Dear design office,

Our group runs parallel dosing experiments, and we supply the same set-up to other laboratories. We need a bench-top multi-channel syringe pump that empties ten syringes together at one set rate. We expect to take 400 a year and would like to pay about €900 each. We don't want to pay for large tools.

The usual load is ten capped 10 ml plastic syringes: barrel 16.4 mm outside and 14.5 mm bore, finger flange 32 x 20 mm. When full, the plunger's end stands 78 mm behind the flange. Some longer syringes of similar diameter need 120 mm of travel. The pump must push with 178 N in all, shared among the syringes, at up to 126.9 mm/min. Slow runs last for days, so no single step may deliver more than 0.05 µl per 10 ml syringe. At full load no plunger may lag the others by more than 0.2 mm.

Putting the pump back to its starting position for a fresh set should take under 10 seconds. If the power fails, the plungers must stay where they are. If something jams, the pump must stop and say so.

Our shelves allow 310 mm of width (syringe tips may overhang), 330 mm of depth and 180 mm of height with the 10 ml syringes in place. One person carries it, so please stay under 5 kg.

It stands indoors among water and salt solutions, and a leaking syringe must not wet anything live. Users wear gloves and set rate and volume at the front. It runs on 230 V from a standard IEC C13 lead, draws at most 25 W and must be fit for IEC 61010-1. Our computers speak RS-232; pumps are chained with RJ11 leads, and our foot switches have a nine-pin D plug.

Kind regards

**Design reasoning**

**What ten plungers ask for**

Shared evenly, 178 N is 17.8 N per plunger. The 14.5 mm bore has an area of 165 mm², so 0.05 µl is 0.30 µm of travel. That one figure will settle the drive. The top speed of 126.9 mm/min is 21 ml/min per syringe.

I lay the ten syringes side by side. Two tiers of five would make the pump shallower, but the upper tier would bury the lower syringes and need a rack and clamp of its own. In one row, with the flanges upright, each syringe takes 20 mm, so a pitch of 25 mm leaves 5 mm between flanges. The middle two stand 37 mm apart to let a clamp screw through. The rack comes out 264 mm long, and one plate of the same length pushes all the plungers.

The case is 280 x 230 mm. The rack overhangs its back by 67 mm, which leaves the front for a level keypad shelf. The price is that the rack also hangs over the two right-hand key columns, about 62 mm above them.

**Keeping the slide above a closed deck**

The slide could hide in the case, but its arm would then need a deck slot longer than 120 mm, right under the syringes. I put screw and rods on top, with the screw's axis 11 mm above the deck. Every opening in the deck then lies under one of the two fixed blocks. Nothing seals the blocks to the deck yet, and two screw holes lie above the transformer, so sealant has to be added there. The motor, transformer and main board go below.

The syringes lie 31.5 mm above the screw, so full thrust tilts the drive block with 178 × 31.5 = 5.6 N m. Its bronze bushes span 29 mm, so they press with 5600 / 29 = 193 N at each end. At a friction of 0.15 that costs 2 × 0.15 × 193 = 58 N of drag. Ball rails would save the drag, but the motor can afford it and the price is better spent elsewhere. The two quarter-inch rods are 420 stainless, to be ordered hardened.

The span between the blocks is 180 mm. Less 29 mm for the drive block and 9 mm for a stop collar, that leaves 142 mm. With the collar set for the 10 ml syringes the travel is 128.5 mm.

**Steps, torque and standing still**

I take a 5/16-24 screw, lead 1.058 mm, and a 1.8° stepper at sixteen microsteps. Driven directly, one microstep is 1.058 / 3200 = 0.33 µm, or 0.055 µl: too coarse. A 2:1 toothed belt halves it to 0.165 µm, or 0.027 µl. It also lets the motor hang below the deck.

The screw pushes 178 + 58 = 236 N. With a pitch radius of 3.6 mm, a lead angle of 2.7° and a friction angle of 9.8°, it needs 236 × 3.6 × tan 12.5° = 0.19 N m. Through the belt that is about 0.10 N m at the motor. A NEMA 17 motor, 40 mm long, gives about 0.167 N m at its set current, so direct drive would fail here too. The pump stalls at about 290 N, and higher if the grease is good.

A ball screw would run easier, but little would then keep it from running back when the power fails. This thread holds itself unless friction falls below about 0.04, so there is no brake.

The screw works in tension. Its tail pulls on a thrust ball bearing inside the support block, the same block that carries the rack. The thrust closes within that block and doesn't pass through the 1.5 mm deck. At the neck behind the tail's thread, 3.8 mm across, the stress is 236 / 11.3 = 21 MPa. A 696 ball bearing in the end block takes the belt's pull.

**Letting go of the screw**

With a solid nut, running back 128.5 mm takes a minute. So the nut must open. One half nut would push the screw sideways with 236 × tan 30° = 136 N. Two brass halves, closing from front and rear, cancel that.

A stainless cam with two opposed eccentrics moves each half 1.5 mm when its knob turns 95°. Locked, the cam stands 5° past dead centre on a stop, so load can't open it. A ball plunger clicks into the stem at both ends. The halves are faced flush while closed on a stub of the screw, so both take thrust; the price is that they're replaced as a pair.

**Making the outer syringes keep up**

The plate reaches far past the 110 mm wide drive block. Three plungers a side hang out beyond it, the last by 63.5 mm. A 3 mm aluminium plate alone would bend 0.45 mm there, over the 0.2 mm limit. A plate of 6.5 mm would be stiff enough, but it would crowd the fingers at the release knob. A 6 x 12 mm steel rib behind the lower edge brings the bending down to 0.05 mm and keeps the plate 16 mm from the knob's axis.

The rack is an aluminium channel with 60° notches milled through both walls in one pass, so each barrel lies straight. The flanges bear on its left wall. A clamp bar with soft rubber pads holds all ten barrels under one knob, at roughly 13 N each. At that load the bar's ends lift by up to 0.4 mm of the pads' 1.2 mm squeeze, so the outer barrels are held more lightly. The bar also rocks, so syringes must be loaded evenly on both sides of the knob.

**Making 400 a year**

A moulded case would need large tools. I fold the cover from 1.5 mm 5052 aluminium, weld in two 3 mm sides and close it with a folded, zinc-plated steel base. The blocks are milled from 6061 bar; the plates are laser-cut; rods, bushes, cam and knobs are turned. Rack and clamp bar start as sawn channel. The special tools are small: a form for the embossed keypad film and a steel-rule die for the clamp pads. Motor, belt, pulleys, bearings and display are bought.

**Mains, leads and service**

A C14 inlet, fuse and switch in the rear panel feed a 25 VA transformer. The incoming earth has its own stud on the base, a second lead bonds the cover, and toothed washers bond the slide. The main board carries two RJ11 jacks and a nine-pin socket. A disc with ten holes on the motor shaft runs through an optical switch and reports a stall.

The cover's leads are tied under the deck and end in folded service loops, so the base comes out and lies beside the cover with everything plugged in. The motor bracket reaches down nearly to the floor and walls the loops off from the belt.

The slide is built on the bench, set on two dowels and screwed down from below. The motor bracket goes in slid forward, the belt is slipped on, and the bracket is drawn back to tension it. Then come the keypad, the base, the pusher plate, the rack and the clamp. Later, the belt comes out behind the end block's plate, and the half nuts behind a plate in the drive block.

**Against the brief**

- Width 280 mm of 310, depth 297 mm of 330, height 161.5 mm of 180 with 10 ml syringes clamped: met.
- Mass: met, at an estimated 4.3 kg of the 5 kg allowed.
- Thrust 178 N at 126.9 mm/min: met by calculation, with the motor at 240 rpm; friction is to be tested.
- Travel: met, 128.5 mm against 120. The collar lets the 10 ml plungers run 60 mm, just to the barrel's floor; stopping 2 mm short would leave 0.33 ml in each. Whether the first plunger to reach the floor bears the motor's full stalling force, 290 N or more, has to be tested.
- Step: met by calculation, 0.027 µl; evenness at the slowest rates is to be tested.
- Lag: not shown. Bending takes 0.05 mm of the 0.2 mm. The bushes' 0.06 mm play over 29 mm lets the plate yaw under uneven load, by up to 0.06 × 237 / 29 = 0.49 mm between the end plungers. That play must shrink below 0.018 mm, or the bushes stand farther apart; the rack's twist has to be worked out, and the total, with play, is to be tested.
- Reset under 10 s: to be tested with users.
- Holding without power: met, by the thread.
- Stopping on a jam: sensor fitted, response to be tested.
- 230 V: met. 25 W: to be tested, since the transformer's 25 VA leaves out its own losses; so is heating.
- RJ11, nine-pin D and IEC lead: met. RS-232, chaining and the foot switch: to be tested with the board's electronics.
- Gloved use, spills and IEC 61010-1: to be tested; at the rear panel and under the unsealed blocks, spills aren't met yet.
- Salt solutions: not shown. The open 420 rods may pit; they need a salt trial, and a more resistant steel if they fail.
- Price: not costed; a parts list priced against €900 is still needed. The folded case, plain bushes, standard thread and bought channel serve it.

Three more weak spots remain. The rack hangs over the mains inlet, fuse and switch in the rear panel, so a leak could drip on them. Before release, a folded hood above all three must lead drips clear of them and of the plugged-in lead; its reach has to be worked out and tried with spills, and the switch, which it will make harder to get at, must stay within easy reach of a gloved hand. The model still lacks this hood. There are no limit switches, so the user must set the collar for each syringe type. There is no emergency stop either, only the run/stop key and the mains switch. Whether limit switches or an emergency stop must be added is for the IEC 61010-1 risk assessment to settle.

design.py (build123d, millimetres) builds the pieces and their assembly, and ends with product, the parts list, where each made piece names the folder of its shop programs. Its other words: bodies: what moves as one, the first standing still; joins: how the copies of a body hold; joints: a tree, each at 0 in the pose drawn; holds_by: the pair that keeps a setting, or hand, or load; stops: copies that meet at the end of a range; loops: pins that close a linkage; couples: gears, screws, belts and cables; followers: pushed along until they touch; cables: drawn only; order: each copy with the way it comes from, and how far; show: about six seconds of the product at work; comes_out: pulls right out; along: threaded on before the wire is fixed; pushed: stays until it is moved on; yearly: how many are made in a year; spec: the ratings, loads, sizes and flows of such a product; drives: what moves each axis; tools: tool points with their payload. Part 1 of 3:

FILE: design.py
"""Ten-syringe laboratory infusion pump: a stepper motor, a 2:1 belt and a lead screw move one wide pusher."""

from math import acos, cos, degrees, pi, radians, sin, tan

from build123d import *


# Case: a folded cover between two welded sides, over a base that carries the rear panel
CASE_W, CASE_D = 280, 230
FRONT, REAR = -CASE_D / 2, CASE_D / 2
UNDER, DECK, NOSE_R = 8, 85, 17
SHELF = UNDER + 2 * NOSE_R
BROW_Y, WALL_LEAN = -18, 15
KNEE_R, BROW_R, REAR_R = 6.5, 8, 3
SKIN, SIDE_T, SIDE_EDGE_R = 1.5, 3, 2
COVER_W = CASE_W - 2 * SIDE_T
CEILING = DECK - SKIN
LIP_Y, FLANGE_Z = -76, 70  # free edges of the lip under the nose and of the rear flange
BASE_W, BASE_FRONT, BASE_BEND_R, PANEL_TOP = COVER_W - 0.8, -94, 1.5, 81
FLOOR = UNDER - SKIN
PANEL = REAR - SKIN
FOOT_D, FOOT_WEB, FOOT_X, LIP_SCREW_Y = 16, 3, 124, -85
FEET = [(x, y) for y in (LIP_SCREW_Y, 97) for x in (-FOOT_X, FOOT_X)]
LIP_SCREWS = [(x, LIP_SCREW_Y) for x in (-42, 42)]
REAR_SCREWS = [(x, 75.5) for x in (-110, 0, 110)]
VENT_W, VENT_H, VENT_Z = 3, 36, 42
VENTS = [(-120 + 7 * k, VENT_Z) for k in range(9)]  # behind the motor

# Holes for metric screws
CLEAR = {2.5: 2.9, 3: 3.4, 4: 4.5, 5: 5.5}
PITCH = {2.5: 0.45, 3: 0.5, 4: 0.7, 5: 0.8}
CLINCH = {3: (4.2, 6.3, 1.5), 4: (5.4, 7.9, 2)}  # shank, body, height
FLANGE_HOLE = 3.8  # oversize for the scatter of the bends
SINK_D, SINK_UNDER = 7, 0.14  # ISO 10642 M3: the head lies under the face and its coat
LEAD_IN = 0.3
WASHER_T = {4: 0.8, 5: 1}  # ISO 7089

# Keypad: an embossed film on a vented spacer, over a board with sixteen snap domes; a key travels 0.35 and takes about 4 N
PAD_W, PAD_D, PAD_R, PAD_Y = 190, 38, 3, -64
KEY_BOARD_T, FILM, KEY_RISE, KEY_FLANK = 0.8, 0.254, 0.7, 55  # 10 mil film
SPACER_T, KEY_BRIM, KEY_VENT = 0.1, 0.4, 1.5  # the film is free a little beyond each key
KEY, WIDE_KEY, KEY_R, KEY_PITCH, KEY_ROW = 13.5, 17, 3, 16, 7.8
NUMBER_KEYS = [(4 + KEY_PITCH * k, y, KEY) for y in (KEY_ROW, -KEY_ROW) for k in range(6)]
MENU_KEYS = [(-82, -KEY_ROW, WIDE_KEY), (-64, -KEY_ROW, KEY), (-48, -KEY_ROW, KEY), (-30, -KEY_ROW, WIDE_KEY)]
KEYS = MENU_KEYS + NUMBER_KEYS
DOME_L, DOME_W, DOME_H, DOME_T, NIB_D, NIB_H = 8.4, 4, 0.4, 0.1, 1.5, 0.35  # the nib reaches up to the key
WINDOW_X, WINDOW_Y, WINDOW_W, WINDOW_D, WINDOW_R = -56, 8, 64, 13, 1.5
LENS_LAP, LENS_PLAY = 1.2, 0.3
KEY_HEADER_X, KEY_SLOT = -10, (11, 26)
LCD_SIZE, LCD_HOLES, LCD_POST = (80, 36, 1.6), (75, 31), 8  # 16 x 2 character module
LCD_Y, LCD_Z = PAD_Y + WINDOW_Y, SHELF - SKIN - LCD_POST
LCD_POSTS = [(WINDOW_X + i * LCD_HOLES[0] / 2, LCD_Y + j * LCD_HOLES[1] / 2) for i in (-1, 1) for j in (-1, 1)]

# Lead screw and guide rods
MID, SCREW_RISE = 50, 11
AXIS = DECK + SCREW_RISE
SCREW_D, LEAD = 7.94, 25.4 / 24  # 5/16-24 UNF
JOURNAL, DRIVE_JOURNAL_L, FLAT_DEPTH, FLAT_L = 6, 17, 0.5, 11
TAIL_THREAD_L, RELIEF_D, RELIEF_W = 9, 3.8, 1.5  # M5 for the thrust nut
ROD_D, ROD_Y, ROD_SEAT, ROD_CHAMFER, RUN_PLAY = 6.35, 45, 13, 0.8, 0.06  # 1/4 inch rods; they bottom in both blocks and so fix the span
GROOVE_D, GROOVE_W, GROOVE_AT = 5.3, 4.15, 8  # for the set screws, measured from the blocks' faces
BUSH_FLANGE, BUSH_L, BUSH_PRESS, ROD_BUSH_D, SCREW_BUSH_D, BUSH_LIP = 1.5, 10, 0.03, 9, 10, 1.5
END_PLAY = 0.15  # at the tail bush's flange; the thrust nut sets it on the bench
DOWEL_D, DOWEL_L, DOWEL_OUT, DOWEL_SEAT = 4, 8, 1.4, 3.98  # one in each block locates the slide on the deck
DOWEL_AT, DOWEL_Y, DOWEL_HOLE, DOWEL_SLOT = 6, -22, 4.2, 6.2  # a round hole under the support block, a slot under the end block

# End block: houses the screw's floating bearing and the large pulley
END_X, END_T, END_W, END_H, BLOCK_R, EDGE = -114, 20, 102, 22.5, 4, 0.4
BEARING_D, BEARING_W = 15, 5  # 696 in a through seat H7: it takes the belt's pull and no thrust
BELT_POCKET, BELT_POCKET_Y, BELT_POCKET_R, POCKET_ROOF = (12, 29), 3.5, 9, 1
END_PLATE_T, END_PLATE_SCREWS = 2, (-25, 25)  # comes off to change the belt
END_BLOCK_T = END_T - END_PLATE_T
END_SCREWS = [(-END_T / 2, y) for y in (-36, 36)]
TAP_DEEP, TAP_SHALLOW = 10, 8

# Support block, rack and clamp. The screw pulls on a thrust bearing in the support block, so the thrust doesn't pass through the deck
RACK_X, SUPPORT_T, SUPPORT_W, SUPPORT_H = 66, 53, 114, 20.5
RACK_Z = DECK + SUPPORT_H
THRUST_D, THRUST_H, THRUST_RACE = 14, 5, 1.5  # F6-14M
THRUST_WALL, THRUST_POCKET, THRUST_POCKET_R, THRUST_ROOF, TAIL_HOLE = 13, (21, 24), 4.2, 7.5, 6.6  # open to the underside
THRUST_X = RACK_X + THRUST_WALL
SUPPORT_SCREWS = [(x, y) for x in (22, 44) for y in (-46, 46)]
RACK_SCREWS = [(x, y) for x in (14, 42) for y in (-30, 30)]
RACK_W, RACK_H, RACK_L, RACK_T = 56, 25.5, 264, 2.5
PLACES, PLACE_PITCH, PLACE_GAP = 10, 25, 37
PLACE_Y = sorted(s * (PLACE_GAP / 2 + k * PLACE_PITCH) for s in (-1, 1) for k in range(PLACES // 2))
NOTCH_ANGLE, NOTCH_R, SYRINGE_RISE = 60, 3, 22
SYRINGE_Z = RACK_Z + SYRINGE_RISE
BAR_W, BAR_H, BAR_L, BAR_WALL, BAR_R = 22, 10, 262, 2, 1
CLAMP_AT, CLAMP_LIFT, PAD_T, PAD_SQUEEZE = 41.5, 35, 10, 1.2  # 30 Shore A: about 13 N on each barrel
CLAMP_X = RACK_X + CLAMP_AT
CLAMP_KNOB_D, CLAMP_NECK_D, CLAMP_KNOB_H, CLAMP_NECK_H = 16, 12, 15, 8
STUD_L, STUD_SEAT, STUD_THREAD = 65, 10.5, 12  # the stud stands fast in a blind hole, and the deck under it is closed
STUD_TOP = RACK_Z - STUD_SEAT + STUD_L
SLEEVE_D, SLEEVE_DROP, SLEEVE_THREAD, SLEEVE_BORE = 7, 25, 10, 5.3  # the knob's brass nut
SLEEVE_SEAT_D, SLEEVE_SEAT_L, SLEEVE_COLLAR_D, SLEEVE_COLLAR_T = 8, 12, 11, 1.5  # its collar lifts the bar
BAR_FLOAT, BAR_HOLE, RACK_HOLE, PAD_GAP = 2.5, 8.5, 8, 14  # the bar rocks to share its force: syringes are loaded evenly on both sides of the knob

# Syringes: 10 ml, Luer lock, capped
BARREL_D, BORE_D, BARREL_L, GRIP_T = 16.4, 14.5, 81, 1.8
CONE_L, LUER_D, LUER_L, CAP_D, CAP_L = 2, 9.6, 6, 6.2, 20
THUMB_D, THUMB_T, PLUNGER_L, STOPPER_L = 17, 1.5, 89, 9
BAR_Z = SYRINGE_Z + BARREL_D / 2 - PAD_SQUEEZE + PAD_T + BAR_WALL

# Pusher: the drive block with its split nut, and the plate that bears on the plungers
PLATE_X, PLATE_T, PLATE_L, PLATE_Z, PLATE_H, PLATE_R = -12, 3, 264, 116.5, 32.5, 3
RIB_T, RIB_H, RIB_L = 6, 12, 238  # a steel bar that backs the plate out to the last plungers
DRIVE_T, DRIVE_W, DRIVE_GAP, DRIVE_TOP, LEDGE = 26, 110, 2, 130, 3  # the rib holds the plate 16 off the knob's axis
DRIVE_X = PLATE_X - PLATE_T - RIB_T + LEDGE - DRIVE_T / 2
DRIVE_LOW = DECK + DRIVE_GAP - AXIS
PLATE_SCREWS = [(y, PLATE_Z + RIB_H / 2) for y in (-50, 0, 50)]
# Two half nuts close on the screw from both sides, so their flank forces cancel; they float in their pocket and guide nothing.
# Their sides are faced flush while both are closed on a stub of the screw, so their threads lie on one helix and both take the thrust; they are fitted and replaced as a pair
NUT_W, NUT_LOW, NUT_DECK, NUT_HIGH, NUT_FACE, NUT_PLAY = 18, -6, 6, 12.5, 1.5, 0.1
NUT_POCKET, POCKET_R, SCREW_HOLE = (-12.5, 37), 3.2, 9.5
LID_T = (DRIVE_T - NUT_W) / 2  # the nuts come out behind this plate, in the block's left face
LID_Y, LID_TOP, LID_R, LID_PLAY, LID_SCREWS = (-24, 38), 22.5, 8.5, 0.2, [(-18, 0), (18, 17)]
# The cam has two opposed eccentrics. Locked, it stands past dead centre on a stop; a quarter turn opens the nut, and a ball plunger holds it at either end
CAM_Y, CAM_THROW, CAM_OVER, CAM_D, CAM_PIN_D, CAM_PIN_L, CAM_HOLE = 26, 1.5, 5, 11, 4, 5, 14.5
CAM_H, CAM_TURN = NUT_HIGH - NUT_DECK - NUT_PLAY, 90 + CAM_OVER
CAM_ASIDE, NUT_LIFT = CAM_THROW * sin(radians(CAM_OVER)), CAM_THROW * cos(radians(CAM_OVER))
RELEASE_D, RELEASE_H, RELEASE_R, RELEASE_BORE, RELEASE_SCREW = 14, 15, 2.5, 7, 3.5
BLADE_W, BLADE_H, BLADE_R, POINTER_DEPTH = 6, 9, 3, 0.5
BLADE_TURN = CAM_TURN / 2 - 90  # the blade swings evenly about the screw's direction, so both fingers pass clear of the plate
RELEASE_Z = DRIVE_TOP + 0.1
STEM_D, STEM_L = 7, RELEASE_Z - AXIS - NUT_HIGH  # the knob sits on its shoulder
TANG_D, TANG_L, TANG_FLAT_L = 5, 6.5, 6
STEM_R = (STEM_D - RUN_PLAY) / 2
DETENT_D, DETENT_L, DETENT_BALL = 4, 9, 2.5  # ball plunger M4, 8.5 to 14 N over a stroke of 0.8
DETENT_RISE, DETENT_GAP = 29, 0.15  # above the screw; it is run in to the stem and backed off, with threadlocker
CLICK_D, CLICK_DEPTH, CLICK_L = 3, 0.55, 7  # two flutes in the stem, locked and open: about 50 N mm turn the knob out of either
CLICK_AT = STEM_R - CLICK_DEPTH + CLICK_D / 2
CLICKS = [(-CLICK_AT * cos(radians(a)), -CLICK_AT * sin(radians(a))) for a in (0, CAM_TURN)]
INFUSE = 60  # the 10 ml plungers just reach the barrel's floor
RETRACT = DRIVE_X - DRIVE_T / 2 - BUSH_FLANGE - END_X
COLLAR_D, COLLAR_T, COLLAR_SLIT, COLLAR_SCREW, COLLAR_SEAT = 16, 9, 1, 5.2, 3
COLLAR_X = DRIVE_X + DRIVE_T / 2 + BUSH_FLANGE + INFUSE

# Motor, belt and stall sensor
BELT_PITCH, BELT_W, BELT_BACK, BELT_TOOTH, BELT_CORD = 2, 6, 0.6, 0.55, 0.25  # 140-2GT-6
SMALL_TEETH, LARGE_TEETH, BELT_SPAN, BELT_DROP = 15, 30, 47.3, 43
BELT_LEAN = degrees(acos(BELT_DROP / BELT_SPAN))  # the motor hangs behind the screw, so sliding it rearward tightens the belt
PULLEY_FACE, HUB_D, SMALL_HUB_L, LARGE_HUB_L, PULLEY_GAP = 7, 13, 6, 4.4, 0.8
PULLEY_X = END_X - END_BLOCK_T + PULLEY_GAP
MOTOR_X, MOTOR_Y, MOTOR_Z = -109, MID + BELT_SPAN * sin(radians(BELT_LEAN)), AXIS - BELT_DROP
MOTOR_SQ, MOTOR_L, MOTOR_HOLES, MOTOR_PILOT, SHAFT_D, SHAFT_L = 42.3, 40, 31, 22, 5, 24  # NEMA 17
BRACKET_T, BRACKET_BEND_R, BRACKET_Y, BRACKET_LOW, BRACKET_REACH = 2, 2, (-64, 35), UNDER + 2 - MOTOR_Z, 22.5  # down to the floor, it walls belt and disc off from the leads
SLACK, TENSION = 12, 2  # the bracket's travel: slid forward, the centres are 43.7 and the belt slips over the pulley's flange
DECK_SLOT, DECK_SLOT_AT = (13, BELT_POCKET[1]), (PULLEY_X + PULLEY_FACE / 2 + 2, MID + BELT_POCKET_Y)
DISC_X, DISC_D, DISC_T, DISC_HUB_L, DISC_HOLES, DISC_HOLE_D, DISC_HOLE_R = -118, 30, 1, 5.5, 10, 3.5, 11.5
SENSOR_SCREWS = [(-26.5, z) for z in (-5.5, 5.5)]
SENSOR_EAR = 3

# Supply and main board
BOARD_W, BOARD_D, BOARD_T, BOARD_X, STANDOFF = 110, 96, 1.6, 5, 8
BOARD_Y, BOARD_Z = PANEL - SKIN - 0.5 - BOARD_D / 2, FLOOR + STANDOFF
BOARD_TOP = BOARD_Z + BOARD_T
BOARD_HOLES = [(i * (BOARD_W / 2 - 5), j * (BOARD_D / 2 - 9)) for i in (-1, 1) for j in (-1, 1)]
STANDOFFS = [(BOARD_X + x, BOARD_Y + y) for x, y in BOARD_HOLES]
HEADERS = {  # place on the board, turn, and the housing's length, width and height
    "Power": ((48, -28), 90, (7.4, 5.8, 7)),
    "Motor": ((-49, 6), 90, (12.4, 5.8, 7)),
    "Sensor": ((-49, -24), 90, (9.9, 4.5, 6)),
    "Display": ((-22, -41), 0, (28, 8.9, 9)),
    "Keypad": ((9, -42), 0, (17.9, 4.5, 6)),
}
KEY_HEADER = (20, 5, 6.6)
HEADER_WALL, HEADER_FLOOR, PLUG_PROUD, PLUG_GRIP = 0.7, 2, 3, 0.04
JACK_X, JACK_SIZE = (-26, -8), (13.2, 18, 12)  # RJ11
DSUB_X, DSUB_RISE, DSUB_SCREWS = 30, 6.3, 25  # DE-9
JACK_PEGS, DSUB_PEGS = [(s * 5.08, -7.93) for s in (-1, 1)], [(s * DSUB_SCREWS / 2, -9.12) for s in (-1, 1)]  # from the middle of each socket's mouth
PEG_D, PEG_L, PEG_HOLE = 3, 2.8, 3.2
TRANSFORMER, TRANSFORMER_HOLES, TRANSFORMER_FOOT = (100, 14), 70, 1  # EI 57 x 24
TRANSFORMER_SCREWS = [(TRANSFORMER[0], TRANSFORMER[1] + s * TRANSFORMER_HOLES / 2) for s in (-1, 1)]
TAG_X, TAG_Y, TAG_TOP = 18, 9, 45
INLET, INLET_BODY, INLET_SCREWS, INLET_FLANGE = (100, 28), (27, 19.5), 40, 3  # IEC 60320 C14
FUSE, FUSE_D = (78, 56), 12
SWITCH, SWITCH_BODY = (112, 56), (19, 12.7)
EARTHS, BOND = [(74, 74), (72, 56)], (40, 96)  # the incoming earth has a stud of its own; the second one leads on to the cover
RING_T, LOCK_T = 0.8, 0.5
TAB, TAB_GRIP, BOOT = (0.8, 4.8), 6, (4, 7, 15)  # each mains lead ends in an insulated 4.8 mm receptacle
TIE_PAD, TIE_RISE, TIE_BORE = (12.5, 12.5, 1.5), 4.5, 4.2
TIES = {"motor": (-44, 90, 90), "sensor": (-60, 8, 90), "rows": (1, 0, 90), "columns": (15, 0, 90), "bond": (BOND[0], 58, 90)}  # under the deck: place and turn
SENSOR_TIE_Y, MAINS_TIE, RIBBON_CLIP, RIBBON_RISE = MOTOR_Y - 48, (129, 54), (-26, 0), 2.3
LOOPS = {"motor": (270, 92), "sensor": (250, 0), "display": (270, 2), "rows": (290, -2), "columns": (290, -2), "bond": (295, 96)}  # service loops: length, and y of the lower fold
BOND_DROP = (BOND[0], 2, 42)  # where the earth lead's loop ends, in front of the board; 85 more lead on to the base's stud

TO_X, FROM_X, TO_Y, FROM_Y, DOWN = (0, 90, 0), (0, -90, 0), (-90, 0, 0), (90, 0, 0), (180, 0, 0)
ON_Z = (Align.CENTER, Align.CENTER, Align.MIN)
BELOW_Z = (Align.CENTER, Align.CENTER, Align.MAX)


def facing(origin, normal):
    """A place on a face, for a hole that goes in against the normal."""
    return Plane(origin=origin, z_dir=normal).location


def drilled(places, d, depth, lead_in=0.0):
    """Blind or through holes in the piece being built, with a lead-in at the mouth."""
    with BuildPart(mode=Mode.PRIVATE) as cutter:
        Cylinder(d / 2, depth, align=BELOW_Z)
        if lead_in:
            Cone(d / 2, d / 2 + lead_in, lead_in, align=BELOW_Z)
    return [place * cutter.part for place in places]


def tapped(places, d, depth):
    """Blind tapped holes: the tap drill goes three pitches past the thread."""
    with BuildPart(mode=Mode.PRIVATE) as cutter:
        Cylinder(d / 2, depth, align=BELOW_Z)
        Cylinder((d - PITCH[d]) / 2, depth + 3 * PITCH[d], align=BELOW_Z)
    return [place * cutter.part for place in places]


def half_section(*points):
    """The (radius, z) outline of a round piece."""
    with BuildSketch(Plane.XZ, mode=Mode.PRIVATE) as section:
        with BuildLine():
            Polyline(*points, close=True)
        make_face()
    return section.sketch


# ---------------------------------------------------------------- case


def wall_y(z, inset=0.0):
    return BROW_Y - (DECK - z) * tan(radians(WALL_LEAN)) + inset / cos(radians(WALL_LEAN))


def case_line(inset, start_y, end_z):
    """The case's profile from under the nose to the back, inset from its outside."""
    nose_y, low, high = FRONT + NOSE_R, UNDER + inset, SHELF - inset
    with BuildLine(mode=Mode.PRIVATE) as profile:
        Line((start_y, low), (nose_y, low))
        ThreePointArc((nose_y, low), (FRONT + inset, UNDER + NOSE_R), (nose_y, high))
        FilletPolyline((nose_y, high), (wall_y(high, inset), high), (wall_y(DECK - inset, inset), DECK - inset), (REAR - inset, DECK - inset), (REAR - inset, end_z),
                       radius=[KNEE_R + inset, BROW_R - inset, REAR_R - inset])
    return profile.line


def deck_screws():
    return [(END_X + x, MID + y) for x, y in END_SCREWS] + [(RACK_X + x, MID + y) for x, y in SUPPORT_SCREWS]


DOWELS = [(END_X - DOWEL_AT, MID + DOWEL_Y), (RACK_X + DOWEL_AT, MID + DOWEL_Y)]


def deck_openings():
    """Screw holes, dowel holes and the belt's slot, all under the blocks"""
    with BuildSketch(mode=Mode.PRIVATE) as openings:
        with Locations(*deck_screws()):
            Circle(CLEAR[4] / 2)
        with Locations(DOWELS[0]):
            SlotOverall(DOWEL_SLOT, DOWEL_HOLE)
        with Locations(DOWELS[1]):
            Circle(DOWEL_HOLE / 2)
        with Locations(DECK_SLOT_AT):
            RectangleRounded(*DECK_SLOT, 2)
    return openings.sketch


def make_cover():
    with BuildPart() as cover:
        with BuildSketch(Plane.YZ):
            with BuildLine():
                add(case_line(0, LIP_Y, FLANGE_Z))
                add(case_line(SKIN, LIP_Y, FLANGE_Z))
                Line((LIP_Y, UNDER), (LIP_Y, UNDER + SKIN))
                Line((REAR, FLANGE_Z), (PANEL, FLANGE_Z))
            make_face()
        extrude(amount=COVER_W / 2, both=True)
        with BuildSketch(Plane.XY.offset(DECK)):
            add(deck_openings())
        extrude(amount=-SKIN, mode=Mode.SUBTRACT)
        with BuildSketch(Plane.XY.offset(SHELF)):
            with Locations((WINDOW_X, LCD_Y)):
                RectangleRounded(WINDOW_W, WINDOW_D, 1)
            with Locations((KEY_HEADER_X, PAD_Y)):
                RectangleRounded(*KEY_SLOT, 2)
        extrude(amount=-SKIN, mode=Mode.SUBTRACT)
        with BuildSketch(Plane.XY.offset(UNDER)):
            with Locations(*FEET[:2], *LIP_SCREWS):
                Circle(CLINCH[4][0] / 2)
        extrude(amount=SKIN, mode=Mode.SUBTRACT)
        with BuildSketch(Plane.XZ.offset(-REAR)):
            with Locations(*REAR_SCREWS):
                Circle(FLANGE_HOLE / 2)
        extrude(amount=SKIN, mode=Mode.SUBTRACT)
    return cover.part


def side_plate(way):
    """A side of the case, from its inner face at x = 0 outward."""
    with BuildPart() as side:
        with BuildSketch(Plane.YZ):
            with BuildLine():
                add(case_line(0, REAR, UNDER))
            make_face()
            fillet(vertices().group_by(Axis.Y)[0].sort_by(Axis.X)[-1], REAR_R)
        extrude(amount=way * SIDE_T)
        fillet(faces().sort_by(Axis.X)[-1 if way > 0 else 0].edges(), SIDE_EDGE_R)
    return side.part


def make_right_side():
    return side_plate(1)


def make_left_side():
    return side_plate(-1)


def floor_holes():
    """(x, y, diameter) in the base's floor."""
    return ([(x, y, CLEAR[4] + 0.5) for x, y in FEET[:2] + LIP_SCREWS] + [(x, y, CLINCH[4][0]) for x, y in FEET[2:] + TRANSFORMER_SCREWS]
            + [(x, y, CLINCH[3][0]) for x, y in STANDOFFS] + [(x, y, 4) for x, y in EARTHS])


def inlet_screws():
    return [(INLET[0] + s * INLET_SCREWS / 2, INLET[1]) for s in (-1, 1)]


def dsub_screws():
    return [(DSUB_X + s * DSUB_SCREWS / 2, BOARD_TOP + DSUB_RISE) for s in (-1, 1)]


def panel_holes():
    """(x, z, diameter) in the rear panel."""
    return [(x, z, CLINCH[3][0]) for x, z in REAR_SCREWS + inlet_screws()] + [(x, z, CLEAR[3]) for x, z in dsub_screws()] + [(*FUSE, FUSE_D + 0.3)]


def panel_windows():
    """(x, z, width, height, corner radius) in the rear panel."""
    return ([(*INLET, INLET_BODY[0] + 0.6, INLET_BODY[1] + 0.6, 2), (*SWITCH, SWITCH_BODY[0] + 0.2, SWITCH_BODY[1] + 0.2, 0.2), (DSUB_X, BOARD_TOP + DSUB_RISE, 19.2, 11, 2)]
            + [(x, BOARD_TOP + JACK_SIZE[2] / 2, JACK_SIZE[0] + 1, JACK_SIZE[2] + 1, 0.5) for x in JACK_X] + [(x, z, VENT_W, VENT_H, 1.4) for x, z in VENTS])


def make_base():
    with BuildPart() as base:
        with BuildSketch(Plane.YZ):
            with BuildLine():
                FilletPolyline((BASE_FRONT, FLOOR), (PANEL, FLOOR), (PANEL, PANEL_TOP), radius=BASE_BEND_R + SKIN)
                FilletPolyline((BASE_FRONT, UNDER), (PANEL - SKIN, UNDER), (PANEL - SKIN, PANEL_TOP), radius=BASE_BEND_R)
                Line((BASE_FRONT, FLOOR), (BASE_FRONT, UNDER))
                Line((PANEL, PANEL_TOP), (PANEL - SKIN, PANEL_TOP))
            make_face()
        extrude(amount=BASE_W / 2, both=True)
        with BuildSketch(Plane.XY.offset(FLOOR)):
            for x, y, d in floor_holes():
                with Locations((x, y)):
                    Circle(d / 2)
        extrude(amount=SKIN, mode=Mode.SUBTRACT)
        with BuildSketch(Plane.XZ.offset(-PANEL)):
            for x, z, d in panel_holes():
                with Locations((x, z)):
                    Circle(d / 2)
            for x, z, w, h, r in panel_windows():
                with Locations((x, z)):
                    RectangleRounded(w, h, r)
        extrude(amount=SKIN, mode=Mode.SUBTRACT)
    return base.part


def make_foot():
    with BuildPart() as foot:
        revolve(half_section((2.15, 0), (FOOT_D / 2, 0), (FOOT_D / 2 - 1, -FLOOR), (4.5, -FLOOR), (4.5, -FOOT_WEB), (2.15, -FOOT_WEB)), Axis.Z)
        fillet(edges().filter_by(GeomType.CIRCLE).group_by(Axis.Z)[0].sort_by(SortBy.RADIUS)[-1], 1.2)
    return foot.part


# ---------------------------------------------------------------- keypad and display


def key_pillows(z, grow):
    """The sixteen raised keys, standing on z with sloped flanks."""
    pillows = []
    for width in (KEY, WIDE_KEY):
        with BuildPart(mode=Mode.PRIVATE) as pillow:
            with BuildSketch():
                RectangleRounded(width + 2 * grow, KEY + 2 * grow, KEY_R + grow)
            extrude(amount=KEY_RISE, taper=KEY_FLANK)
        pillows += [Pos(x, y, z) * pillow.part for x, y, w in KEYS if w == width]
    return pillows


KEY_INSIDE = -FILM * tan(radians(90 - KEY_FLANK) / 2)


def film_outline():
    with BuildSketch(mode=Mode.PRIVATE) as outline:
        RectangleRounded(PAD_W, PAD_D, PAD_R)
        with Locations((WINDOW_X, WINDOW_Y)):
            RectangleRounded(WINDOW_W, WINDOW_D, WINDOW_R, mode=Mode.SUBTRACT)
    return outline.sketch


def make_overlay():
    with BuildPart() as overlay:
        extrude(film_outline(), amount=FILM)
        add(key_pillows(FILM, 0))
        add(key_pillows(0, KEY_INSIDE), mode=Mode.SUBTRACT)
    return overlay.part


def make_key_spacer():
    """Channels link all sixteen pockets, so that a pressed key's air spreads among the others."""
    last = KEYS[-1][0]
    with BuildPart() as spacer:
        with BuildSketch():
            add(film_outline())
            for x, y, width in KEYS:
                with Locations((x, y)):
                    RectangleRounded(width + 2 * KEY_BRIM, KEY + 2 * KEY_BRIM, KEY_R + KEY_BRIM, mode=Mode.SUBTRACT)
            for first, y, _ in (MENU_KEYS[0], NUMBER_KEYS[0]):
                with Locations((first, y)):
                    Rectangle(last - first, KEY_VENT, align=(Align.MIN, Align.CENTER), mode=Mode.SUBTRACT)
            with Locations((last, 0)):
                Rectangle(KEY_VENT, 2 * KEY_ROW, mode=Mode.SUBTRACT)
        extrude(amount=SPACER_T)
    return spacer.part


LENS_SEAT = (WINDOW_W + 2 * (LENS_LAP + LENS_PLAY), WINDOW_D + 2 * (LENS_LAP + LENS_PLAY), 1)


def make_key_board():
    with BuildPart() as board:
        with BuildSketch():
            RectangleRounded(PAD_W, PAD_D, PAD_R)
            with Locations((WINDOW_X, WINDOW_Y)):
                RectangleRounded(*LENS_SEAT, mode=Mode.SUBTRACT)
        extrude(amount=KEY_BOARD_T)
    return board.part


def make_snap_dome():
    with BuildPart() as dome:
        with BuildSketch(Plane.XZ):
            with BuildLine():
                for foot, crown in ((DOME_L / 2, DOME_H), (DOME_L / 2 - 0.8, DOME_H - DOME_T)):
                    ThreePointArc((-foot, 0), (0, crown), (foot, 0))
                for side in (-1, 1):
                    Line((side * DOME_L / 2, 0), (side * (DOME_L / 2 - 0.8), 0))
            make_face()
        extrude(amount=DOME_W / 2, both=True)
        with Locations((0, 0, DOME_H + NIB_H)):
            Cylinder(NIB_D / 2, NIB_H + DOME_T / 2, align=BELOW_Z)
    return dome.part


def make_lens():
    with BuildPart() as lens:
        with BuildSketch():
            RectangleRounded(WINDOW_W + 2 * LENS_LAP, WINDOW_D + 2 * LENS_LAP, 1)
        extrude(amount=KEY_BOARD_T)
    return lens.part


def make_display():
    with BuildPart() as display:
        Box(*LCD_SIZE, align=BELOW_Z)
        with GridLocations(*LCD_HOLES, 2, 2):
            Hole(CLEAR[2.5] / 2)
        Box(71, 24, LCD_POST - 0.4, align=ON_Z)
        with Locations((0, 0, LCD_POST - 0.4)):
            Box(64.5, 14.5, 0.5, align=BELOW_Z, mode=Mode.SUBTRACT)
        with Locations((-12, LCD_HOLES[1] / 2, -LCD_SIZE[2])):
            Box(40.6, 2.5, 2.5, align=BELOW_Z)
    return display.part


def make_display_post():
    with BuildPart() as post:
        revolve(half_section((0, 0), (2.5, 0), (2.5, -LCD_POST), (1.25, -LCD_POST), (1.25, -2), (0, -2)), Axis.Z)
    return post.part


# ---------------------------------------------------------------- fixed blocks, rods and screw


def block_outline(width, low, high, radius):
    """A block's end view, with its upper corners rounded."""
    with BuildSketch(mode=Mode.PRIVATE) as outline:
        with Locations((0, low)):
            Rectangle(width, high - low, align=(Align.CENTER, Align.MIN))
        fillet(vertices().group_by(Axis.Y)[-1], radius)
    return outline.sketch


def belt_pocket():
    """The pulley's room, seen along the screw; it is open at the bottom."""
    with BuildSketch(mode=Mode.PRIVATE) as pocket:
        with Locations((BELT_POCKET_Y, END_H - SCREW_RISE - POCKET_ROOF)):
            RectangleRounded(BELT_POCKET[1], END_H + BELT_POCKET_R, BELT_POCKET_R, align=(Align.CENTER, Align.MAX))
    return pocket.sketch


def make_end_block():
    """Origin on the screw's axis in the right face."""
    with BuildPart() as block:
        with BuildSketch(Plane.YZ):
            add(block_outline(END_W, -SCREW_RISE, END_H - SCREW_RISE, BLOCK_R))
        extrude(amount=-END_BLOCK_T)
        with BuildSketch(Plane.YZ.offset(-END_BLOCK_T)):
            add(belt_pocket())
        extrude(amount=BELT_POCKET[0], mode=Mode.SUBTRACT)
        add(tapped([facing((-END_BLOCK_T, y, 0), (-1, 0, 0)) for y in END_PLATE_SCREWS], 3, TAP_SHALLOW), mode=Mode.SUBTRACT)
        add(drilled([facing((0, 0, 0), (1, 0, 0))], BEARING_D, END_BLOCK_T, LEAD_IN), mode=Mode.SUBTRACT)
        add(drilled([facing((0, y, 0), (1, 0, 0)) for y in (-ROD_Y, ROD_Y)], ROD_D, ROD_SEAT, LEAD_IN), mode=Mode.SUBTRACT)
        add(drilled([facing((-DOWEL_AT, DOWEL_Y, -SCREW_RISE), (0, 0, -1))], DOWEL_SEAT, DOWEL_L, LEAD_IN), mode=Mode.SUBTRACT)
        add(drilled([facing((-GROOVE_AT, y, -SCREW_RISE), (0, 0, -1)) for y in (-ROD_Y, ROD_Y)], 4, SCREW_RISE), mode=Mode.SUBTRACT)
        add(tapped([facing((x, y, -SCREW_RISE), (0, 0, -1)) for x, y in END_SCREWS], 4, TAP_DEEP), mode=Mode.SUBTRACT)
    return block.part


def make_end_plate():
    with BuildPart() as plate:
        extrude(block_outline(END_W, -SCREW_RISE, END_H - SCREW_RISE, BLOCK_R), amount=END_PLATE_T)
        with Locations(*[(y, 0, END_PLATE_T) for y in END_PLATE_SCREWS]):
            CounterSinkHole(CLEAR[3] / 2, SINK_D / 2, counter_sink_angle=90)
    return plate.part


def thrust_pocket():
    """The room for the thrust bearing and its nut, seen from above."""
    with BuildSketch(mode=Mode.PRIVATE) as pocket:
        with Locations((THRUST_WALL, 0)):
            RectangleRounded(*THRUST_POCKET, THRUST_POCKET_R, align=(Align.MIN, Align.CENTER))
    return pocket.sketch


def make_support_block():
    """Origin on the screw's axis in the left face."""
    top, bore = SUPPORT_H - SCREW_RISE, [facing((0, 0, 0), (-1, 0, 0))]
    with BuildPart() as block:
        with Locations((0, 0, -SCREW_RISE)):
            Box(SUPPORT_T, SUPPORT_W, SUPPORT_H, align=(Align.MIN, Align.CENTER, Align.MIN))
        with BuildSketch(Plane.XY.offset(-SCREW_RISE)):
            add(thrust_pocket())
        extrude(amount=SCREW_RISE + THRUST_ROOF, mode=Mode.SUBTRACT)
        add(drilled(bore, SCREW_BUSH_D, BUSH_L + 0.5, LEAD_IN) + drilled(bore, TAIL_HOLE, THRUST_WALL), mode=Mode.SUBTRACT)
        add(drilled([facing((0, y, 0), (-1, 0, 0)) for y in (-ROD_Y, ROD_Y)], ROD_D, ROD_SEAT, LEAD_IN), mode=Mode.SUBTRACT)
        add(drilled([facing((GROOVE_AT, y, -SCREW_RISE), (0, 0, -1)) for y in (-ROD_Y, ROD_Y)], 4, SCREW_RISE), mode=Mode.SUBTRACT)
        add(drilled([facing((DOWEL_AT, DOWEL_Y, -SCREW_RISE), (0, 0, -1))], DOWEL_SEAT, DOWEL_L, LEAD_IN), mode=Mode.SUBTRACT)
        add(tapped([facing((x, y, -SCREW_RISE), (0, 0, -1)) for x, y in SUPPORT_SCREWS], 4, TAP_DEEP), mode=Mode.SUBTRACT)
        add(tapped([facing((x, y, top), (0, 0, 1)) for x, y in RACK_SCREWS], 4, TAP_DEEP), mode=Mode.SUBTRACT)
        add(tapped([facing((CLAMP_AT, 0, top), (0, 0, 1))], 5, STUD_THREAD), mode=Mode.SUBTRACT)
    return block.part


ROD_SPAN = RACK_X - END_X


def make_guide_rod():
    """Along z, with z = 0 in the end block's face."""
    with BuildPart() as rod:
        with Locations((0, 0, -ROD_SEAT)):
            Cylinder((ROD_D - RUN_PLAY) / 2, ROD_SPAN + 2 * ROD_SEAT, align=ON_Z)
        chamfer(edges().filter_by(GeomType.CIRCLE), ROD_CHAMFER)
        for z in (-GROOVE_AT, ROD_SPAN + GROOVE_AT):
            revolve(half_section((GROOVE_D / 2, z - GROOVE_W / 2), (ROD_D, z - GROOVE_W / 2), (ROD_D, z + GROOVE_W / 2), (GROOVE_D / 2, z + GROOVE_W / 2)), Axis.Z, mode=Mode.SUBTRACT)
    return rod.part


THREAD_L = ROD_SPAN - BUSH_FLANGE - END_PLAY
DRIVE_JOURNAL, TAIL_JOURNAL = JOURNAL + 0.005, JOURNAL - RUN_PLAY  # k5 in the ball bearing
TAIL_JOURNAL_L = END_PLAY + BUSH_FLANGE + THRUST_WALL + THRUST_H - 0.5  # ends inside the thrust bearing
TAIL_STEP = THREAD_L + TAIL_JOURNAL_L


def make_lead_screw():
    """Along z, with z = 0 at the shoulder that the ball bearing is pressed up to."""
    r, a, b, end = SCREW_D / 2, DRIVE_JOURNAL / 2, TAIL_JOURNAL / 2, TAIL_STEP + TAIL_THREAD_L
    with BuildPart() as screw:
        revolve(half_section((0, -DRIVE_JOURNAL_L), (a - 0.5, -DRIVE_JOURNAL_L), (a, 0.5 - DRIVE_JOURNAL_L), (a, 0), (r - LEAD_IN, 0), (r, LEAD_IN),
                             (r, THREAD_L - LEAD_IN), (r - LEAD_IN, THREAD_L), (b, THREAD_L), (b, TAIL_STEP - LEAD_IN), (b - LEAD_IN, TAIL_STEP),
                             (RELIEF_D / 2, TAIL_STEP), (RELIEF_D / 2, TAIL_STEP + RELIEF_W), (2.5, TAIL_STEP + RELIEF_W), (2.5, end - 0.5), (2, end), (0, end)), Axis.Z)
        with Locations((a - FLAT_DEPTH, 0, -DRIVE_JOURNAL_L)):
            Box(2, JOURNAL, FLAT_L, align=(Align.MIN, Align.CENTER, Align.MIN), mode=Mode.SUBTRACT)
    return screw.part


def flanged_bush(bore, seat):
    """The flange stands on z = 0, the shank points to -z."""
    a, b, f = bore / 2, (seat + BUSH_PRESS) / 2, seat / 2 + BUSH_LIP
    with BuildPart() as bush:
        revolve(half_section((a, -BUSH_L), (b - LEAD_IN, -BUSH_L), (b, 1 - BUSH_L), (b, 0), (f, 0), (f, BUSH_FLANGE - LEAD_IN), (f - LEAD_IN, BUSH_FLANGE),
                             (a + LEAD_IN, BUSH_FLANGE), (a, BUSH_FLANGE - LEAD_IN)), Axis.Z)
    return bush.part


def make_rod_bush():
    return flanged_bush(ROD_D, ROD_BUSH_D)


def make_screw_bush():
    return flanged_bush(JOURNAL, SCREW_BUSH_D)


def make_stop_collar():
    """A slit collar, drawn shut on the rod."""
    with BuildPart() as collar:
        Cylinder(COLLAR_D / 2, COLLAR_T, align=ON_Z)
        chamfer(edges().filter_by(GeomType.CIRCLE), EDGE)
        Hole((ROD_D - RUN_PLAY) / 2)
        Box(COLLAR_D, COLLAR_SLIT, COLLAR_T, align=(Align.MAX, Align.CENTER, Align.MIN), mode=Mode.SUBTRACT)
        for d, y, way in ((3, 0, -1), (CLEAR[3], 0, 1), (6, -COLLAR_SEAT, 1)):
            add(drilled([facing((-COLLAR_SCREW, y, COLLAR_T / 2), (0, way, 0))], d, COLLAR_D / 2), mode=Mode.SUBTRACT)
    return collar.part


# ---------------------------------------------------------------- pusher


def nut_pocket():
    """The half nuts' room, seen along the screw."""
    with BuildSketch(mode=Mode.PRIVATE) as pocket:
        with Locations((NUT_POCKET[0], NUT_LOW)):
            RectangleRounded(NUT_POCKET[1] - NUT_POCKET[0], NUT_HIGH - NUT_LOW, POCKET_R, align=Align.MIN)
    return pocket.sketch


def lid_recess():
    """The nut plate's recess, seen along the screw; it is open at the bottom."""
    with BuildSketch(mode=Mode.PRIVATE) as recess:
        with Locations((LID_Y[0], LID_TOP)):
            RectangleRounded(LID_Y[1] - LID_Y[0], LID_TOP - DRIVE_LOW + LID_R + 1, LID_R, align=(Align.MIN, Align.MAX))
    return recess.sketch


def make_drive_block():
    """Origin on the screw's axis in the middle of the nut."""
    top, face = DRIVE_TOP - AXIS, DRIVE_T / 2
    with BuildPart() as block:
        with BuildSketch(Plane.YZ):
            add(block_outline(DRIVE_W, DRIVE_LOW, top, BLOCK_R))
        extrude(amount=face, both=True)
        with Locations((face, 0, PLATE_Z - AXIS)):  # the pusher plate's rib stands on this ledge
            Box(LEDGE, DRIVE_W, PLATE_H, align=(Align.MAX, Align.CENTER, Align.MIN), mode=Mode.SUBTRACT)
        for outline, depth in ((lid_recess(), LID_T), (nut_pocket(), LID_T + NUT_W)):
            with BuildSketch(Plane.YZ.offset(-face)):
                add(outline)
            extrude(amount=depth, mode=Mode.SUBTRACT)
        add(drilled([facing((face, 0, 0), (1, 0, 0))], SCREW_HOLE, face, LEAD_IN), mode=Mode.SUBTRACT)
        for way in (-1, 1):
            add(drilled([facing((way * face, y, 0), (way, 0, 0)) for y in (-ROD_Y, ROD_Y)], ROD_BUSH_D, face, LEAD_IN), mode=Mode.SUBTRACT)
        add(drilled([facing((0, CAM_Y, DRIVE_LOW), (0, 0, -1))], CAM_HOLE, -DRIVE_LOW), mode=Mode.SUBTRACT)  # the cam goes in through here
        add(drilled([facing((0, CAM_Y, NUT_HIGH), (0, 0, -1))], STEM_D, top - NUT_HIGH, LEAD_IN), mode=Mode.SUBTRACT)
        add(drilled([facing((-face, CAM_Y, DETENT_RISE), (-1, 0, 0))], DETENT_D, face), mode=Mode.SUBTRACT)  # M4 for the ball plunger
        add(tapped([facing((face - LEDGE, y, z - AXIS), (1, 0, 0)) for y, z in PLATE_SCREWS], 3, TAP_DEEP), mode=Mode.SUBTRACT)
        add(tapped([facing((LID_T - face, y, z), (-1, 0, 0)) for y, z in LID_SCREWS], 3, TAP_SHALLOW), mode=Mode.SUBTRACT)
    return block.part


NUT_SIDE, NUT_UNDER = (NUT_W - NUT_PLAY) / 2, NUT_LOW + NUT_PLAY
PIN_SLOT_Y, PIN_SLOT_DEPTH = CAM_Y - NUT_LIFT, CAM_PIN_L + 0.5
HOOK_AT = (RUN_PLAY / 2 - CAM_ASIDE, CAM_Y + NUT_LIFT)


def rear_nut_outline():
    """Seen along the screw."""
    with BuildSketch(mode=Mode.PRIVATE) as outline:
        with Locations((NUT_FACE, NUT_UNDER)):
            Rectangle(NUT_POCKET[1] - NUT_LIFT - NUT_FACE, NUT_DECK - NUT_UNDER, align=Align.MIN)
        fillet(vertices().group_by(Axis.X)[-1].sort_by(Axis.Y)[0], POCKET_R)
    return outline.sketch


def make_half_nut():
    """The rear half; the cam's pin runs in the slot across its top."""
    with BuildPart() as nut:
        with BuildSketch(Plane.YZ):
            add(rear_nut_outline())
            Circle(SCREW_D / 2, mode=Mode.SUBTRACT)  # 5/16-24 UNF
        extrude(amount=NUT_SIDE, both=True)
        with Locations((0, PIN_SLOT_Y, NUT_DECK)):
            Box(NUT_W, CAM_PIN_D, PIN_SLOT_DEPTH, align=BELOW_Z, mode=Mode.SUBTRACT)
    return nut.part


def front_nut_outline():
    """Seen along the screw: the jaw, and the arm that reaches over the rear half."""
    front, rear, arm, top = NUT_POCKET[0] + NUT_LIFT, NUT_POCKET[1] - NUT_PLAY, NUT_DECK + NUT_PLAY, NUT_HIGH - NUT_PLAY
    with BuildSketch(mode=Mode.PRIVATE) as outline:
        Polygon((front, NUT_UNDER), (-NUT_FACE, NUT_UNDER), (-NUT_FACE, arm), (rear, arm), (rear, top), (front, top), align=None)
        fillet([vertices().sort_by_distance(corner)[0] for corner in ((front, NUT_UNDER), (front, top), (rear, top), (-NUT_FACE, arm))], POCKET_R)
    return outline.sketch


def make_front_nut():
    """The arm hooks round the cam's large eccentric; the bottom of the hook is the cam's stop when locked."""
    with BuildPart() as nut:
        with BuildSketch(Plane.YZ):
            add(front_nut_outline())
            Circle(SCREW_D / 2, mode=Mode.SUBTRACT)  # 5/16-24 UNF
        extrude(amount=NUT_SIDE, both=True)
        with BuildSketch(Plane.XY.offset(NUT_DECK)):
            with Locations(HOOK_AT):
                Circle(CAM_D / 2)
                Rectangle(NUT_W, CAM_D, align=(Align.MIN, Align.CENTER))
        extrude(amount=NUT_HIGH - NUT_DECK, mode=Mode.SUBTRACT)
    return nut.part


def make_detent():
    """The ball plunger's threaded body; its mouth lies in z = 0 and looks to +z."""
    r, tip = DETENT_D / 2, 0.4
    with BuildPart() as body:
        revolve(half_section((0, -DETENT_L), (r - tip, -DETENT_L), (r, tip - DETENT_L), (r, -tip), (r - tip, 0), (0, 0)), Axis.Z)
        add(drilled([Pos(0, 0, 0)], DETENT_BALL + 0.04, DETENT_BALL + 0.5), mode=Mode.SUBTRACT)
        with Locations((0, 0, -DETENT_L)):
            Box(0.6, DETENT_D, 1.2, align=ON_Z, mode=Mode.SUBTRACT)
    return body.part


def make_detent_ball():
    with BuildPart() as ball:
        Sphere(DETENT_BALL / 2)
    return ball.part


def make_nut_plate():
    """Flat in x and y as seen from the left, with the screw's axis at the origin."""
    with BuildPart() as lid:
        with BuildSketch():
            with Locations((-sum(LID_Y) / 2, 0)):
                add(block_outline(LID_Y[1] - LID_Y[0] - 2 * LID_PLAY, DRIVE_LOW, LID_TOP - LID_PLAY, LID_R))
            Circle(SCREW_HOLE / 2, mode=Mode.SUBTRACT)
        extrude(amount=LID_T)
        with Locations(*[(-y, z, LID_T) for y, z in LID_SCREWS]):
            CounterSinkHole(CLEAR[3] / 2, SINK_D / 2, counter_sink_angle=90)
    return lid.part


def eccentric(d, way):
    """One of the cam's two rounds, as locked: the large one toward the rear (way 1), the pin toward the screw (way -1)."""
    with BuildSketch(mode=Mode.PRIVATE) as outline:
        with Locations((-way * CAM_ASIDE, way * NUT_LIFT)):
            Circle((d - RUN_PLAY) / 2)
    return outline.sketch


def make_release_cam():
    with BuildPart() as cam:
        r, top = (TANG_D - RUN_PLAY) / 2, STEM_L + TANG_L
        revolve(half_section((0, 0), (STEM_R, 0), (STEM_R, STEM_L - LEAD_IN), (STEM_R - LEAD_IN, STEM_L), (r, STEM_L), (r, top - 0.5), (r - 0.5, top), (0, top)), Axis.Z)
        extrude(eccentric(CAM_D, 1), amount=-CAM_H)
        extrude(eccentric(CAM_PIN_D, -1), amount=-CAM_H - CAM_PIN_L)
        with Locations(*[(x, y, STEM_L) for x, y in CLICKS]):
            Cylinder(CLICK_D / 2, CLICK_L, align=BELOW_Z, mode=Mode.SUBTRACT)
        with Locations(Rot(0, 0, BLADE_TURN)), Locations((0, FLAT_DEPTH - TANG_D / 2, top)):
            Box(TANG_D, TANG_D, TANG_FLAT_L, align=(Align.CENTER, Align.MAX, Align.MAX), mode=Mode.SUBTRACT)
    return cam.part


def make_release_knob():
    """A pointer knob: two scoops leave a blade to grip, whose engraved line points front left when the nut is locked and rear left when it is open."""
    with BuildPart() as knob:
        Cylinder(RELEASE_D / 2, RELEASE_H, align=ON_Z)
        fillet(edges().filter_by(GeomType.CIRCLE).sort_by(Axis.Z)[-1], RELEASE_R)
        with BuildSketch(Plane.XZ):
            with Locations(*[(s * (BLADE_W + RELEASE_D) / 2, RELEASE_H) for s in (-1, 1)]):
                RectangleRounded(RELEASE_D, 2 * BLADE_H, BLADE_R)
        extrude(amount=RELEASE_D, both=True, mode=Mode.SUBTRACT)
        with BuildSketch(Plane.XZ):
            Polygon((0, RELEASE_H - POINTER_DEPTH), (POINTER_DEPTH, RELEASE_H), (-POINTER_DEPTH, RELEASE_H), align=None)
        extrude(amount=RELEASE_D, mode=Mode.SUBTRACT)
        with Locations((0, 0, RELEASE_H)):
            Cone(0, POINTER_DEPTH, POINTER_DEPTH, align=BELOW_Z, mode=Mode.SUBTRACT)
        add(drilled([facing((0, 0, 0), (0, 0, -1))], TANG_D, RELEASE_BORE, LEAD_IN), mode=Mode.SUBTRACT)
        add(drilled([facing((0, -RELEASE_D / 2, RELEASE_SCREW), (0, -1, 0))], 3, RELEASE_D / 2), mode=Mode.SUBTRACT)
    return knob.part


def make_pusher_rib():
    """Along y, with its holes along x."""
    with BuildPart() as rib:
        Box(RIB_T, RIB_L, RIB_H)
        add(drilled([facing((RIB_T / 2, y, 0), (1, 0, 0)) for y, _ in PLATE_SCREWS], CLEAR[3], RIB_T), mode=Mode.SUBTRACT)
    return rib.part


def make_pusher_plate():
    """Flat in x and y, with the lower edge on y = 0; the plungers bear on its top face."""
    with BuildPart() as plate:
        with BuildSketch():
            add(block_outline(PLATE_L, 0, PLATE_H, PLATE_R))
            fillet(vertices().group_by(Axis.Y)[0], 1)
        extrude(amount=PLATE_T)
        with Locations(*[(y, z - PLATE_Z, PLATE_T) for y, z in PLATE_SCREWS]):
            CounterSinkHole(CLEAR[3] / 2, SINK_D / 2, counter_sink_angle=90)
    return plate.part


# ---------------------------------------------------------------- rack and clamp

NOTCH_APEX = SYRINGE_RISE - BARREL_D / 2 / sin(radians(NOTCH_ANGLE / 2))
NOTCH_HALF = (RACK_H - NOTCH_APEX) * tan(radians(NOTCH_ANGLE / 2))


def notch_outline():
    """The V in which one syringe lies, measured from the rack's underside."""
    with BuildSketch(mode=Mode.PRIVATE) as notch:
        Polygon((0, NOTCH_APEX), (NOTCH_HALF, RACK_H), (-NOTCH_HALF, RACK_H), align=None)
        fillet(vertices().sort_by(Axis.Y)[0], NOTCH_R)
    return notch.sketch


def make_rack():
    """An extruded channel. Origin under the middle of the wall that the syringes' flanges bear on."""
    with BuildPart() as rack:
        with BuildSketch(Plane.XZ):
            Rectangle(RACK_W, RACK_H, align=Align.MIN)
            with Locations((RACK_T, RACK_T)):
                Rectangle(RACK_W - 2 * RACK_T, RACK_H, align=Align.MIN, mode=Mode.SUBTRACT)
        extrude(amount=RACK_L / 2, both=True)
        with BuildSketch(Plane.YZ):
            with Locations(*[(y, 0) for y in PLACE_Y]):
                add(notch_outline())
        extrude(amount=RACK_W, mode=Mode.SUBTRACT)
        with Locations(*RACK_SCREWS):
            Hole(CLEAR[4] / 2)
        with Locations((CLAMP_AT, 0)):
            Hole(RACK_HOLE / 2)
    return rack.part


def make_clamp_bar():
    """A channel along y, open downward, with its top at z = 0."""
    with BuildPart() as bar:
        with BuildSketch(Plane.XZ):
            add(block_outline(BAR_W, -BAR_H, 0, BAR_R))
            with Locations((0, -BAR_WALL)):
                Rectangle(BAR_W - 2 * BAR_WALL, BAR_H, align=(Align.CENTER, Align.MAX), mode=Mode.SUBTRACT)
        extrude(amount=BAR_L / 2, both=True)
        Hole(BAR_HOLE / 2)
    return bar.part


CLAMP_PAD = (BAR_W - 2 * BAR_WALL - 0.2, (BAR_L - PAD_GAP) / 2, 0.5)


def make_clamp_pad():
    with BuildPart() as pad:
        with BuildSketch():
            RectangleRounded(*CLAMP_PAD)
        extrude(amount=PAD_T)
    return pad.part


CLAMP_KNOB_EDGE = 1

CLAMP_KNOB_PROFILE = [(CLAMP_NECK_D / 2 - EDGE, 0), (CLAMP_NECK_D / 2, EDGE), (CLAMP_NECK_D / 2, CLAMP_NECK_H), (CLAMP_KNOB_D / 2 - CLAMP_KNOB_EDGE, CLAMP_NECK_H),
                      (CLAMP_KNOB_D / 2, CLAMP_NECK_H + CLAMP_KNOB_EDGE), (CLAMP_KNOB_D / 2, CLAMP_KNOB_H - CLAMP_KNOB_EDGE), (CLAMP_KNOB_D / 2 - CLAMP_KNOB_EDGE, CLAMP_KNOB_H)]
FLUTES, FLUTE_D, FLUTE_DEPTH = 10, 3, 0.6
FLUTE_R = (CLAMP_KNOB_D + FLUTE_D) / 2 - FLUTE_DEPTH


def make_clamp_knob():
    with BuildPart() as knob:
        revolve(half_section((0, 0), *CLAMP_KNOB_PROFILE, (0, CLAMP_KNOB_H)), Axis.Z)
        with Locations((0, 0, CLAMP_NECK_H)), PolarLocations(FLUTE_R, FLUTES):
            Cylinder(FLUTE_D / 2, CLAMP_KNOB_H, align=ON_Z, mode=Mode.SUBTRACT)
        add(drilled([facing((0, 0, 0), (0, 0, -1))], SLEEVE_SEAT_D, SLEEVE_SEAT_L, LEAD_IN), mode=Mode.SUBTRACT)
        Hole(CLEAR[5] / 2)  # the stud rises through it when thin barrels are clamped
    return knob.part


SLEEVE_COLLAR_Z = -BAR_WALL - BAR_FLOAT


def make_clamp_sleeve():
    """z = 0 is the knob's underside. M5 in the lower end, so that it still holds over the thickest barrels."""
    r, seat, collar, under, thread_top = SLEEVE_D / 2, (SLEEVE_SEAT_D + BUSH_PRESS) / 2, SLEEVE_COLLAR_D / 2, SLEEVE_COLLAR_Z - SLEEVE_COLLAR_T, SLEEVE_THREAD - SLEEVE_DROP
    with BuildPart() as sleeve:
        revolve(half_section((2.5, -SLEEVE_DROP), (r - LEAD_IN, -SLEEVE_DROP), (r, LEAD_IN - SLEEVE_DROP), (r, under), (collar, under), (collar, SLEEVE_COLLAR_Z), (seat, SLEEVE_COLLAR_Z),
                             (seat, SLEEVE_SEAT_L - 1), (seat - LEAD_IN, SLEEVE_SEAT_L), (SLEEVE_BORE / 2, SLEEVE_SEAT_L), (SLEEVE_BORE / 2, thread_top), (2.5, thread_top)), Axis.Z)
    return sleeve.part


# ---------------------------------------------------------------- syringes, along z


def make_barrel():
    """z = 0 is the face of the finger flange that bears on the rack."""
    r, b, neck = BARREL_D / 2, BORE_D / 2, BARREL_L + CONE_L
    with BuildPart() as barrel:
        with BuildSketch():
            Ellipse(16, 10)
            Circle(b, mode=Mode.SUBTRACT)
        extrude(amount=-GRIP_T)
        revolve(half_section((b, 0), (r, 0), (r, BARREL_L), (LUER_D / 2, neck), (LUER_D / 2, neck + LUER_L), (3.9, neck + LUER_L), (3.9, neck), (2.1, neck),
                             (2.1, neck + 8), (1, neck + 8), (1, neck - 0.5), (b, BARREL_L - 1)), Axis.Z)
    return barrel.part


def make_plunger():
    rib = BORE_D - 0.9
    with BuildPart() as plunger:
        Cylinder(THUMB_D / 2, THUMB_T, align=ON_Z)
        Box(rib, 1, PLUNGER_L, align=ON_Z)
        Box(1, rib, PLUNGER_L, align=ON_Z)
        with Locations((0, 0, PLUNGER_L)):
            Cylinder(rib / 2 + 0.2, 1, align=BELOW_Z)
            Cylinder(3, 5, align=ON_Z)
    return plunger.part


def make_stopper():
    r, waist = BORE_D / 2, BORE_D / 2 - 0.6
    with BuildPart() as stopper:
        revolve(half_section((3, 0), (r, 0), (r, 2), (waist, 2.6), (waist, STOPPER_L - 2.6), (r, STOPPER_L - 2), (r, STOPPER_L), (0, STOPPER_L + 1.5), (0, 5), (3, 5)), Axis.Z)
    return stopper.part


def make_tip_cap():
    top = LUER_L + CAP_L - 1
    with BuildPart() as cap:
        revolve(half_section((2.1, 0), (CAP_D / 2 + 0.3, 0), (CAP_D / 2 - 0.3, top), (0, top), (0, top - 1), (2.1, top - 1)), Axis.Z)
        fillet(edges().filter_by(GeomType.CIRCLE).sort_by(Axis.Z)[-1], 1)
    return cap.part


# ---------------------------------------------------------------- motor, belt and stall sensor

MOTOR_SCREWS = [(i * MOTOR_HOLES / 2, j * MOTOR_HOLES / 2) for i in (-1, 1) for j in (-1, 1)]
BRACKET_TOP = CEILING - MOTOR_Z
BRACKET_SLOTS = [(END_X + x - MOTOR_X, MID + y - MOTOR_Y + (SLACK - TENSION) / 2) for x, y in END_SCREWS]
BRACKET_NOTCH_X, BRACKET_NOTCH_Y = -10, (-27, 7)  # for the belt


def motor_holes():
    """The holes in the bracket's upright leg."""
    with BuildSketch(mode=Mode.PRIVATE) as holes:
        Circle((MOTOR_PILOT + 0.3) / 2)
        with Locations(*MOTOR_SCREWS):
            Circle(CLEAR[3] / 2)
        with Locations(*SENSOR_SCREWS):
            Circle(CLINCH[3][0] / 2)
    return holes.sketch


def make_motor_bracket():
    """Origin in the middle of the motor's face. It slides under the end block's two screws, which a straight driver reaches from below."""
    tip = -BRACKET_T - BRACKET_REACH - 2
    with BuildPart() as bracket:
        with BuildSketch(Plane.XZ.offset(-BRACKET_Y[1])):
            with BuildLine():
                for t in (0, BRACKET_T):
                    FilletPolyline((-t, BRACKET_LOW), (-t, BRACKET_TOP - t), (tip, BRACKET_TOP - t), radius=BRACKET_BEND_R + BRACKET_T - t)
                Line((0, BRACKET_LOW), (-BRACKET_T, BRACKET_LOW))
                Line((tip, BRACKET_TOP), (tip, BRACKET_TOP - BRACKET_T))
            make_face()
        extrude(amount=BRACKET_Y[1] - BRACKET_Y[0], dir=(0, -1, 0))
        with BuildSketch(Plane.YZ):
            add(motor_holes())
        extrude(amount=-BRACKET_T, mode=Mode.SUBTRACT)
        with BuildSketch(Plane.XY.offset(BRACKET_TOP)):
            with Locations(*BRACKET_SLOTS):
                SlotCenterToCenter(SLACK + TENSION, CLEAR[4], rotation=90)
            with Locations((BRACKET_NOTCH_X, BRACKET_NOTCH_Y[0])):
                RectangleRounded(BRACKET_REACH, BRACKET_NOTCH_Y[1] - BRACKET_NOTCH_Y[0], 2, align=(Align.MAX, Align.MIN))
        extrude(amount=-BRACKET_T, mode=Mode.SUBTRACT)
    return bracket.part


def make_motor():
    with BuildPart() as motor:
        for z, length, corner in ((0, 9, 4), (-9, MOTOR_L - 19, 6), (10 - MOTOR_L, 10, 4)):
            with BuildSketch(Plane.XY.offset(z)):
                Rectangle(MOTOR_SQ, MOTOR_SQ)
                chamfer(vertices(), corner)
            extrude(amount=-length)
        Cylinder(MOTOR_PILOT / 2, 2, align=ON_Z)
        with Locations((0, MOTOR_SQ / 2, 5 - MOTOR_L)):
            Box(10, 4, 6)
        add(drilled([Pos(x, y) for x, y in MOTOR_SCREWS], 3, 4.5) + drilled([Pos(0, 0, 2)], SHAFT_D + 0.04, 12), mode=Mode.SUBTRACT)
    return motor.part


def make_motor_shaft():
    with BuildPart() as shaft:
        with Locations((0, 0, -10)):
            Cylinder(SHAFT_D / 2, SHAFT_L + 10, align=ON_Z)
        chamfer(edges().filter_by(GeomType.CIRCLE).sort_by(Axis.Z)[-1], LEAD_IN)
        with Locations((FLAT_DEPTH - SHAFT_D / 2, 0, 3)):
            Box(2, SHAFT_D, SHAFT_L, align=(Align.MAX, Align.CENTER, Align.MIN), mode=Mode.SUBTRACT)
    return shaft.part
